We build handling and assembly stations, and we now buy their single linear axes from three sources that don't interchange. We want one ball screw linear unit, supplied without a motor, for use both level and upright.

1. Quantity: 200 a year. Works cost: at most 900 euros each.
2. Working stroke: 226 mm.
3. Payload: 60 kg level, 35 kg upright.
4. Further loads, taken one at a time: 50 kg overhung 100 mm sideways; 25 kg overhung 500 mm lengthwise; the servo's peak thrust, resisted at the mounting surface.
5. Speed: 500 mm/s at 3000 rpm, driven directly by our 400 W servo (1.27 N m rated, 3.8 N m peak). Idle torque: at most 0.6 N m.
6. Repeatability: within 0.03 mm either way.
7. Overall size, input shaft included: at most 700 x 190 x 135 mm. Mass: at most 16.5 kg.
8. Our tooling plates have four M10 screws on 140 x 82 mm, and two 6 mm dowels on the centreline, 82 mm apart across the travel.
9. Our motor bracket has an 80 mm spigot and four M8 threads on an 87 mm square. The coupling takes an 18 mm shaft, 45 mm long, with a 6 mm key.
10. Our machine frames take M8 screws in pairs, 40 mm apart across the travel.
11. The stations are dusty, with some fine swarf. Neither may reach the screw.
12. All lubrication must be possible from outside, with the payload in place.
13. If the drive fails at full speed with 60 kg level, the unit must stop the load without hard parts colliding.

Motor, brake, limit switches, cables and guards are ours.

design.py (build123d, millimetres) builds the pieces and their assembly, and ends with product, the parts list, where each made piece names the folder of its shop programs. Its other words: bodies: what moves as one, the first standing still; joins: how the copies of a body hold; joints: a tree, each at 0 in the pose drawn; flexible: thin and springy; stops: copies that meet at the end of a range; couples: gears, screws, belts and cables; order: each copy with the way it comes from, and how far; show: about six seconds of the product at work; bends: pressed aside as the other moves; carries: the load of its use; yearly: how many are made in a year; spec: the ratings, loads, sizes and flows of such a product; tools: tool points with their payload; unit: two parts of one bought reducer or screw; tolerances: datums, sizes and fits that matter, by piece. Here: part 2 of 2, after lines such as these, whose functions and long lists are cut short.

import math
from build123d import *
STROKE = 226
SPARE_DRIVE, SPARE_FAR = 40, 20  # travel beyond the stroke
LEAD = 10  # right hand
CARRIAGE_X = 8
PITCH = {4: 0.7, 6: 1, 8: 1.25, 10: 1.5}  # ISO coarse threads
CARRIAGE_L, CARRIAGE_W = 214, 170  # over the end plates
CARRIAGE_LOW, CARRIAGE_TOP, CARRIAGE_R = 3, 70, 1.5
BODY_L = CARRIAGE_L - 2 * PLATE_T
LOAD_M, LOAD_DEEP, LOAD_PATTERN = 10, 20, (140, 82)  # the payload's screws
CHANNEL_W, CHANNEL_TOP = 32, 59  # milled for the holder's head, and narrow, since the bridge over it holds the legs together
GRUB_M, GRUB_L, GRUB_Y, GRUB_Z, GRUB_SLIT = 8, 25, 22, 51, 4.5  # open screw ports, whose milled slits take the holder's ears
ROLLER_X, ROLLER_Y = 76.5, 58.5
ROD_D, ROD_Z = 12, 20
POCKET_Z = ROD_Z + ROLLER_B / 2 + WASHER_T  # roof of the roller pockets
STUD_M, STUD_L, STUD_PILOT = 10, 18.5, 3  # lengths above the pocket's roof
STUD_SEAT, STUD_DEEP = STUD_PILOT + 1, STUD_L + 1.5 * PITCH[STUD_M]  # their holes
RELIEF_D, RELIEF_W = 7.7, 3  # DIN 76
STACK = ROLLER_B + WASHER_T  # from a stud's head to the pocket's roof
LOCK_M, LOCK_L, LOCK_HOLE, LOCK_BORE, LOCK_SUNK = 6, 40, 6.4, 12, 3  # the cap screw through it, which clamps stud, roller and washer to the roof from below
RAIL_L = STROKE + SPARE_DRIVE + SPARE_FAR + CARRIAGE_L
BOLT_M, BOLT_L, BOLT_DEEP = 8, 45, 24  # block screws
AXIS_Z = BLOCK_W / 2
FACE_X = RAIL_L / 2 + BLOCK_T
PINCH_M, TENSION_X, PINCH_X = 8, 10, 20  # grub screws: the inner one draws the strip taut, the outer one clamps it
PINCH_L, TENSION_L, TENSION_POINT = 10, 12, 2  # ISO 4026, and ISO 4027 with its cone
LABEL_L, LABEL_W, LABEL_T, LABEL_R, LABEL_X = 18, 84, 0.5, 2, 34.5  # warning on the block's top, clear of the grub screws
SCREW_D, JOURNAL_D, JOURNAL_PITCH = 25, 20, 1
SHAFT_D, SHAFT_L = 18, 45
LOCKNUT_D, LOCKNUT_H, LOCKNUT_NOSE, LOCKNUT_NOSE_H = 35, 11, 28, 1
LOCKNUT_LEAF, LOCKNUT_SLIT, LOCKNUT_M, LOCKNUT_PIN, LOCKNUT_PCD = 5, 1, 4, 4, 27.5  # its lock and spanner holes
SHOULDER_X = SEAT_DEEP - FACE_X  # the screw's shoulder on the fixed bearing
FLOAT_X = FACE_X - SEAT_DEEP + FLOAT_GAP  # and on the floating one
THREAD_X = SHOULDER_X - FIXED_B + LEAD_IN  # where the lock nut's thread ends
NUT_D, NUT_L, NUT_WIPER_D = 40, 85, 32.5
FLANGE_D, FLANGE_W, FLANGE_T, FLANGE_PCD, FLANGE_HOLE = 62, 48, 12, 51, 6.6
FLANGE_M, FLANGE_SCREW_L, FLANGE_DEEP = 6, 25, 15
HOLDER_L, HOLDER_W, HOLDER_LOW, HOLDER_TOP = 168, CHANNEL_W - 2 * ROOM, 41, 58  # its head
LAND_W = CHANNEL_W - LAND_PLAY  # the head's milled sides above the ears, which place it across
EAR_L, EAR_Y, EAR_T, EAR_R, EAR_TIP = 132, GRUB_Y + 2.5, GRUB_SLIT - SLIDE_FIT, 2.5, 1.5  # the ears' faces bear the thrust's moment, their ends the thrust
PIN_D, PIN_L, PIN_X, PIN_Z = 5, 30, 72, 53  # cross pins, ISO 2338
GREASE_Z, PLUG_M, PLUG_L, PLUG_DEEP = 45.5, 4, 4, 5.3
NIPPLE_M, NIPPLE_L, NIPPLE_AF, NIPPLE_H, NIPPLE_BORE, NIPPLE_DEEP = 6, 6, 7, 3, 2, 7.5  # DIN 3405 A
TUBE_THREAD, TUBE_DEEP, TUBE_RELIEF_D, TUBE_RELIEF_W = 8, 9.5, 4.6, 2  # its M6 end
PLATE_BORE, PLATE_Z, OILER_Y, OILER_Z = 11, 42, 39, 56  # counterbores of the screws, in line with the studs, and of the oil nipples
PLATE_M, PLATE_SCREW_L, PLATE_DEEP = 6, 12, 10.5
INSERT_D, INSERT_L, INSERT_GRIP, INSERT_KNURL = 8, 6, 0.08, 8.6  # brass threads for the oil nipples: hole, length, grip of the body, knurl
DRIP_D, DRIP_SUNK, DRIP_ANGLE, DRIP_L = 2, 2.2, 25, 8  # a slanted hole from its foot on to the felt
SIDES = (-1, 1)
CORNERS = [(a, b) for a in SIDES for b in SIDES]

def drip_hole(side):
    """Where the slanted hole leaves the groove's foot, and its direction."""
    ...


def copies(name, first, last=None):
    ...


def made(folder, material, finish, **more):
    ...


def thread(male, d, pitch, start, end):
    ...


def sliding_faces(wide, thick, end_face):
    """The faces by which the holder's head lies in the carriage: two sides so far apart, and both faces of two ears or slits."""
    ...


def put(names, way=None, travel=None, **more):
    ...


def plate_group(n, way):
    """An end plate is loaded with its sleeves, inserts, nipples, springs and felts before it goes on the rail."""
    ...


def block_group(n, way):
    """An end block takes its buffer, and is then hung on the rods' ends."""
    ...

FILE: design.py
DRIVE_END, FAR_END, UP, DOWN = [-1, 0, 0], [1, 0, 0], [0, 0, 1], [0, 0, -1]
ENDS = ((1, DRIVE_END), (2, FAR_END))
TABLE_Z = AXIS_Z + CARRIAGE_TOP
TRAVEL = [(CARRIAGE_L - RAIL_L) / 2 - CARRIAGE_X, (RAIL_L - CARRIAGE_L) / 2 - CARRIAGE_X]
BALL_SCREW = f"ball screw and nut {SCREW_D} x {LEAD}, rolled, C7, 29 kN; to order: ends machined, nut lightly preloaded, grease hole in its body"
FIXED_BEARING = "double-row angular contact bearing 3204-2RS, 20 x 47 x 20.6"
TRACK_ROLLER = "track roller bearing LFR5201-12, 12 x 35 x 15.9, for a 12 mm rod"
ANODISED = "#bcbec1 anodised aluminium"

# The axis is sold bare: motor, brake, encoder, sensors and their cables are the buyer's, so it has no drives or cables of its own.
# A 400 W servo gives it 500 mm/s at 3000 rpm. Its 1.27 N m make 720 N of thrust, of which 380 N are left after the idle torque of 0.6 N m at most; its 3.8 N m peak makes 2150 N.
# The screw runs back under load, so an upright axis needs that servo's brake. The buyer's limit switches trip before the nut meets a buffer.
# The buyer bolts it down by the blocks' slots, and guards the shaft and the gaps between carriage and blocks.
# Tightening, in N m: fixed studs 20, lock nut 15, block screws and stud screws 10, flange screws 8, holder screws 3, plate screws 2.5, clamp screws 2, grease tube 1.
# The eccentrics are set from below at mid-stroke, 0.1 past touching, which preloads each roller with about 400 N.
product = {
    "name": "Ball screw linear unit, 80 frame",
    "yearly": 200,
    "pieces": {
        "Rail": made("rail", "aluminium 6063-T6", ANODISED, set=True),
        "Guide rod": made("guide_rod", "bearing steel 100Cr6", "#f4f5f6 chrome"),
        "End block": made("end_block", "aluminium 6063-T6", ANODISED),
        "Carriage": made("carriage", "aluminium 6063-T6", ANODISED,
                         threads=[thread(False, STUD_M, PITCH[STUD_M], *[[end * ROLLER_X, ROLLER_Y, POCKET_Z + deep] for deep in (STUD_SEAT, STUD_DEEP)]) for end in SIDES]),
        "Nut holder": made("nut_holder", "aluminium 6061-T6", "aluminium",
                           threads=[thread(False, NIPPLE_M, PITCH[NIPPLE_M], *[[0, HOLDER_W / 2 - deep, GREASE_Z] for deep in (0, TUBE_DEEP)])]),
        "Grease tube": made("grease_tube", "brass C360", "brass",
                            threads=[thread(True, NIPPLE_M, PITCH[NIPPLE_M], [0, 0, -TUBE_THREAD], [0, 0, -TUBE_RELIEF_W])]),
        "Buffer": made("buffer", "TPU", "#c98a2b plastic"),
        "End plate": made("end_plate", "acetal (POM)", "#262425 plastic"),
        "Plate sleeve": made("plate_sleeve", "free-cutting steel 11SMnPb30", "zinc steel"),
        "Fixed stud": made("fixed_stud", "alloy steel 42CrMo4", "blackened steel",
                           threads=[thread(True, STUD_M, PITCH[STUD_M], [0, 0, STACK + STUD_PILOT + RELIEF_W], [0, 0, STACK + STUD_L])]),
        "Eccentric stud": made("eccentric_stud", "alloy steel 42CrMo4", "blackened steel"),
        "Roller washer": made("roller_washer", "steel C45", "blackened steel"),
        "Cover strip": made("cover_strip", "stainless spring steel 301", "#f0f1f2 polished stainless steel", flexible=True),
        "Strip clamp": made("strip_clamp", "mild steel S235", "zinc steel"),
        "Strip slider": made("strip_slider", "acetal (POM)", "#262425 plastic"),
        "Slide key": made("slide_key", "acetal (POM)", "#eadfb4 plastic"),
        "Felt wiper": made("felt_wiper", "felt", "#d9d4c5 felt"),
        "Wiper spring": made("wiper_spring", "stainless steel 304", "stainless steel"),
        "Ball screw": {"bought": BALL_SCREW, "material": "alloy steel", "finish": "#d8d9db bright steel", "grams": 2050,
                       "threads": [thread(True, SCREW_D, LEAD, [SHOULDER_X, 0, 0], [FLOAT_X, 0, 0]), thread(True, JOURNAL_D, JOURNAL_PITCH, [-FACE_X, 0, 0], [THREAD_X, 0, 0])]},
        "Ball nut": {"bought": BALL_SCREW, "material": "bearing steel", "finish": "grey steel", "grams": 572,
                     "threads": [thread(False, SCREW_D, LEAD, [FLANGE_T - NUT_L + 1, 0, 0], [FLANGE_T - 1, 0, 0])]},
        "Fixed bearing inner": {"bought": FIXED_BEARING, "material": "bearing steel", "finish": "bright steel", "grams": 50},
        "Fixed bearing outer": {"bought": FIXED_BEARING, "material": "bearing steel", "finish": "grey steel", "grams": 110},
        "Far bearing inner": {"bought": "BEARING 6204"},
        "Far bearing outer": {"bought": "BEARING 6204"},
        "Track roller": {"bought": TRACK_ROLLER, "material": "bearing steel", "finish": "bright steel", "grams": 50},
        "Roller ring": {"bought": TRACK_ROLLER, "material": "bearing steel", "finish": "bright steel", "grams": 16},
        "Lock nut": {"bought": "precision lock nut M20x1, 35 x 11, axial lock", "material": "steel", "finish": "blackened steel", "grams": 50,
                     "threads": [thread(False, JOURNAL_D, JOURNAL_PITCH, [0, 0, 0], [0, 0, LOCKNUT_H]),
                                 thread(False, LOCKNUT_M, PITCH[LOCKNUT_M], [LOCKNUT_PCD / 2, 0, LOCKNUT_H], [LOCKNUT_PCD / 2, 0, LOCKNUT_H - LOCKNUT_LEAF])]},
        "Lock nut screw": {"bought": f"ISO4026 M{LOCKNUT_M}x{LOCKNUT_LEAF + LOCKNUT_SLIT}", "finish": "blackened steel"},
        "Shim": {"bought": "shim ring 37 x 47 x 0.5, steel, DIN 988", "material": "steel", "finish": "bright steel", "grams": 2.6},
        "Bore circlip": {"bought": "bore circlip DIN 472 47 x 1.75, groove 49.5 x 1.85", "material": "spring steel", "finish": "blackened spring steel", "grams": 6.5, "flexible": True},
        "Shaft circlip": {"bought": "shaft circlip DIN 471 20 x 1.2, groove 19 x 1.3", "material": "spring steel", "finish": "blackened spring steel", "grams": 1.3, "flexible": True},
        "End cap": {"bought": "bore sealing cap 47 x 10, NBR on steel", "material": "rubber NBR", "finish": "black rubber", "grams": 16},
        "Nipple": {"bought": "funnel lubricating nipple M6, DIN 3405 A", "material": "zinc steel", "finish": "zinc steel", "grams": 1.7,
                   "threads": [thread(True, NIPPLE_M, PITCH[NIPPLE_M], [0, 0, -NIPPLE_L], [0, 0, 0])]},
        "Insert": {"bought": f"knurled brass heat-set insert M{NIPPLE_M} x {INSERT_L}, {INSERT_KNURL} over the knurl, for a hole of {INSERT_D}", "material": "brass", "finish": "brass", "grams": 1.3,
                   "threads": [thread(False, NIPPLE_M, PITCH[NIPPLE_M], [0, 0, 0], [0, 0, -INSERT_L])]},
        "Block screw": {"bought": f"ISO4762 M{BOLT_M}x{BOLT_L}", "finish": "zinc steel"},
        "Flange screw": {"bought": f"ISO4762 M{FLANGE_M}x{FLANGE_SCREW_L}"},
        "Plate screw": {"bought": f"ISO4762 M{PLATE_M}x{PLATE_SCREW_L}", "finish": "zinc steel"},
        "Clamp screw": {"bought": f"ISO4026 M{PINCH_M}x{PINCH_L}", "finish": "blackened steel"},
        "Holder screw": {"bought": f"ISO4026 M{GRUB_M}x{GRUB_L}"},
        "Stud screw": {"bought": f"ISO4762 M{LOCK_M}x{LOCK_L}"},
        "Tension screw": {"bought": f"cone-point set screw M{PINCH_M} x {TENSION_L}, ISO 4027, 45H", "material": "alloy steel", "finish": "blackened steel", "grams": 2.8,
                          "threads": [thread(True, PINCH_M, PITCH[PINCH_M], [0, 0, (PINCH_M - TENSION_POINT) / 2 - TENSION_L], [0, 0, 0])]},
        "Plug": {"bought": f"ISO4026 M{PLUG_M}x{PLUG_L}"},
        "Cross pin": {"bought": f"ISO2338 {PIN_D}x{PIN_L}"},
        "Warning label": {"bought": f"self-adhesive aluminium label {LABEL_W} x {LABEL_L} x {LABEL_T}, printed: WARNING: CARRIAGE CAN DROP. Prop it before reaching under it or taking off the motor.",
                          "material": "aluminium 6061-T6", "finish": "#f2c230 anodised aluminium", "grams": 2},
    },
    "bodies": {
        "frame": ["Rail-1"],
        "screw": ["Ball screw-1", "Fixed bearing inner-1", "Far bearing inner-1", "Lock nut-1", "Lock nut screw-1", "Shaft circlip-1"],
        "carriage": ["Carriage-1", "Nut holder-1", "Ball nut-1", *copies("Flange screw", 6), *copies("Nipple", 5), "Grease tube-1", "Plug-1", *copies("Slide key", 2),
                     *copies("Cross pin", 2), *copies("Strip slider", 2), *copies("Holder screw", 4), *copies("Roller ring", 4), *copies("Roller washer", 4),
                     *copies("Eccentric stud", 2), *copies("Fixed stud", 2), *copies("Stud screw", 2), *copies("End plate", 2), *copies("Plate screw", 4),
                     *copies("Plate sleeve", 4), *copies("Insert", 4), *copies("Felt wiper", 4), *copies("Wiper spring", 4)],
        **{f"roller {n}": [f"Track roller-{n}"] for n in range(1, 5)},
    },
    "joins": [
        *[[name, "Rail-1", "crimp"] for name in copies("Guide rod", 2)],  # under the rolled lips
        *[[f"Buffer-{n}", f"End block-{n}", "press"] for n in (1, 2)],
        *[[name, "Nut holder-1", "press"] for name in copies("Cross pin", 2)],
        *[[f"Plate sleeve-{n}", f"End plate-{(n + 1) // 2}", "press"] for n in range(1, 5)],
        *[[f"Insert-{n}", f"End plate-{(n + 1) // 2}", "press"] for n in range(1, 5)],  # knurled, and melted in
        *[[name, "Nut holder-1", "glue"] for name in ("Plug-1", "Grease tube-1")],  # anaerobic thread sealant
        ["End cap-1", "End block-2", "press"],
        *[[f"Warning label-{n}", f"End block-{n}", "glue"] for n in (1, 2)],  # its own adhesive
        # The short screws, which shake, go in with a thread locker that a key can break
        *[[name, "Carriage-1", "glue"] for name in copies("Fixed stud", 2) + copies("Holder screw", 4) + copies("Plate screw", 4)],
        *[[name, "Nut holder-1", "glue"] for name in copies("Flange screw", 6)],
        *[[f"{name}-{n}", f"End block-{n}", "glue"] for name in ("Tension screw", "Clamp screw") for n in (1, 2)],
    ],
    "joints": [
        {"name": "travel", "type": "slide", "on": "frame", "moves": "carriage", "at": [CARRIAGE_X, 0, AXIS_Z + ROD_Z], "axis": FAR_END, "range": TRAVEL},
        {"name": "input shaft", "type": "hinge", "on": "frame", "moves": "screw", "at": [SHOULDER_X, 0, AXIS_Z], "axis": FAR_END},
        *[{"name": f"roller {n}", "type": "hinge", "on": "carriage", "moves": f"roller {n}", "at": [CARRIAGE_X + end * ROLLER_X, side * ROLLER_Y, AXIS_Z + ROD_Z], "axis": UP}
          for n, (side, end) in enumerate(CORNERS, 1)],
    ],
    "stops": [{"joint": "travel", "at": at, "between": [f"End plate-{n}", f"End block-{n}"]} for n, at in enumerate(TRAVEL, 1)],
    "couples": [
        {"follows": "input shaft", "drive": "travel", "ratio": -360 / LEAD, "between": ["Ball screw-1", "Ball nut-1"], "unit": True},
        *[{"follows": f"roller {n}", "drive": "travel", "between": [f"Track roller-{n}", f"Guide rod-{(n + 1) // 2}"], "friction": True} for n in range(1, 5)],
    ],
    "bends": [*[["Cover strip-1", name] for name in ["Nut holder-1", *copies("Strip slider", 2), *copies("Slide key", 2)]], *[[name, "Ball nut-1"] for name in copies("Buffer", 2)]],
    "order": [
        put("Rail-1"),
        *[put(f"Guide rod-{n}", [0, side, 0], 20) for n, side in enumerate(SIDES, 1)],  # laid into the open seats, whose lips are then rolled down
        {"group": "spindle", "steps": [
            put(["Ball screw-1", "Ball nut-1"]),
            put("Nut holder-1", DRIVE_END, 450),
            put(copies("Flange screw", 6), FAR_END, 40),
            put(["Plug-1", *copies("Slide key", 2)], UP, 15),
        ]},
        put("@spindle", DRIVE_END, 550),
        put("Cover strip-1", UP, 30),
        put(copies("Cross pin", 2), [0, 1, 0], 45),
        {"group": "carriage", "steps": [
            put("Carriage-1"),
            put(copies("Roller washer", 4), DOWN, 35),
            *[put([f"Track roller-{n}", f"Roller ring-{n}"], DOWN, 35) for n in range(1, 5)],
            put(copies("Fixed stud", 2) + copies("Eccentric stud", 2), DOWN, 55),
            put(copies("Stud screw", 2), DOWN, 55),  # tightened, from below, once the eccentrics have been set on the rods
        ]},
        put("@carriage", FAR_END, 390),  # its channel and slits slide over the holder's lands and ears, and so place the nut
        {"group": "greaser", "steps": [put("Grease tube-1"), put("Nipple-1", [0, 1, 0], 15)]},
        put("@greaser", [0, 1, 0], 85),  # screwed in by the nipple's hexagon
        *[put(copies("Holder screw", 2 * n - 1, 2 * n), way, 40) for n, way in ENDS],
        *[put(f"Strip slider-{n}", way, 40) for n, way in ENDS],
        *[step for n, way in ENDS for step in plate_group(n, way)],
        *[step for n, way in ENDS for step in block_group(n, way)],
        put(["Fixed bearing inner-1", "Fixed bearing outer-1"], DRIVE_END, 90),
        *[put(name, DRIVE_END, 70) for name in ("Shim-1", "Bore circlip-1", "Lock nut-1", "Lock nut screw-1")],
        put(["Far bearing inner-1", "Far bearing outer-1"], FAR_END, 40),
        *[put(name, FAR_END, 25) for name in ("Shaft circlip-1", "End cap-1")],
        # Both blocks stand on a flat table. The nut is run up to each in turn, so that the screw centres it, and only then is it bolted.
        *[put(copies("Block screw", 4 * n - 3, 4 * n), way, 70) for n, way in ENDS],
        *[put(f"Strip clamp-{n}", [-way[0], 0, 0], 30) for n, way in ENDS],
        put(copies("Tension screw", 2), UP, 15),  # a quarter of a turn each past touching, which draws the strip flat in its bed at about 20 N
        put(copies("Clamp screw", 2), UP, 15),
        put(copies("Warning label", 2), UP, 15),
    ],
    "tolerances": {"Carriage": sliding_faces(CHANNEL_W, GRUB_SLIT, [BODY_L / 2, 0, (CHANNEL_TOP + CARRIAGE_TOP) / 2]),
                   "Nut holder": sliding_faces(LAND_W, EAR_T, [EAR_L / 2, GRUB_Y, GRUB_Z])},
    "tools": [{"on": "Carriage-1", "at": [CARRIAGE_X, 0, TABLE_Z], "payload_kg": 60}],  # level; 35 kg upright
    "carries": [{"on": ["Carriage-1"], "newtons": 590}],
    "show": [
        {"move": {"travel": TRAVEL[0] + SPARE_DRIVE}, "seconds": 1.5},
        {"move": {"travel": TRAVEL[1] - SPARE_FAR}, "seconds": 3},
        {"move": {"travel": 0}, "seconds": 1.5},
    ],
    "spec": {
        "size": [2 * FACE_X + SHAFT_L, CARRIAGE_W, TABLE_Z],
        "grams": 11000 + 17 * STROKE,
        "mates": [["Carriage-1", f"M{LOAD_M}"]],
        "loads": [{"on": "Carriage-1", "newtons": 2150, "way": FAR_END, "at": [CARRIAGE_X, 0, TABLE_Z]},  # thrust at a 400 W servo's peak
                  {"on": "Carriage-1", "newtons": 490, "way": DOWN, "at": [CARRIAGE_X, -100, TABLE_Z]},  # 50 kg, overhung by 100
                  {"on": "Carriage-1", "newtons": 245, "way": DOWN, "at": [CARRIAGE_X + 500, 0, TABLE_Z]},  # 25 kg, overhung by 500
                  {"joint": "input shaft", "newton_metres": 3.8}],  # that servo's peak
        "work": [{"drive": "input shaft", "by": "motor", "out": "travel", "travel": STROKE, "newtons": 380, "rated": 1270}],
        "flows": [{"of": "grease", "in": [CARRIAGE_X, CARRIAGE_W / 2 - NIPPLE_H, AXIS_Z + GREASE_Z], "out": [CARRIAGE_X, 0, AXIS_Z + NUT_D / 2 - 2], "bore": NIPPLE_BORE},
                  {"of": "oil", "in": [CARRIAGE_X - BODY_L / 2 - INSERT_L, OILER_Y, AXIS_Z + OILER_Z],
                   "out": list(Vector(CARRIAGE_X - BODY_L / 2, 0, AXIS_Z) + drip_hole(1)[0] + DRIP_L / 2 * drip_hole(1)[1]), "bore": DRIP_D}],  # one of four
    },
}
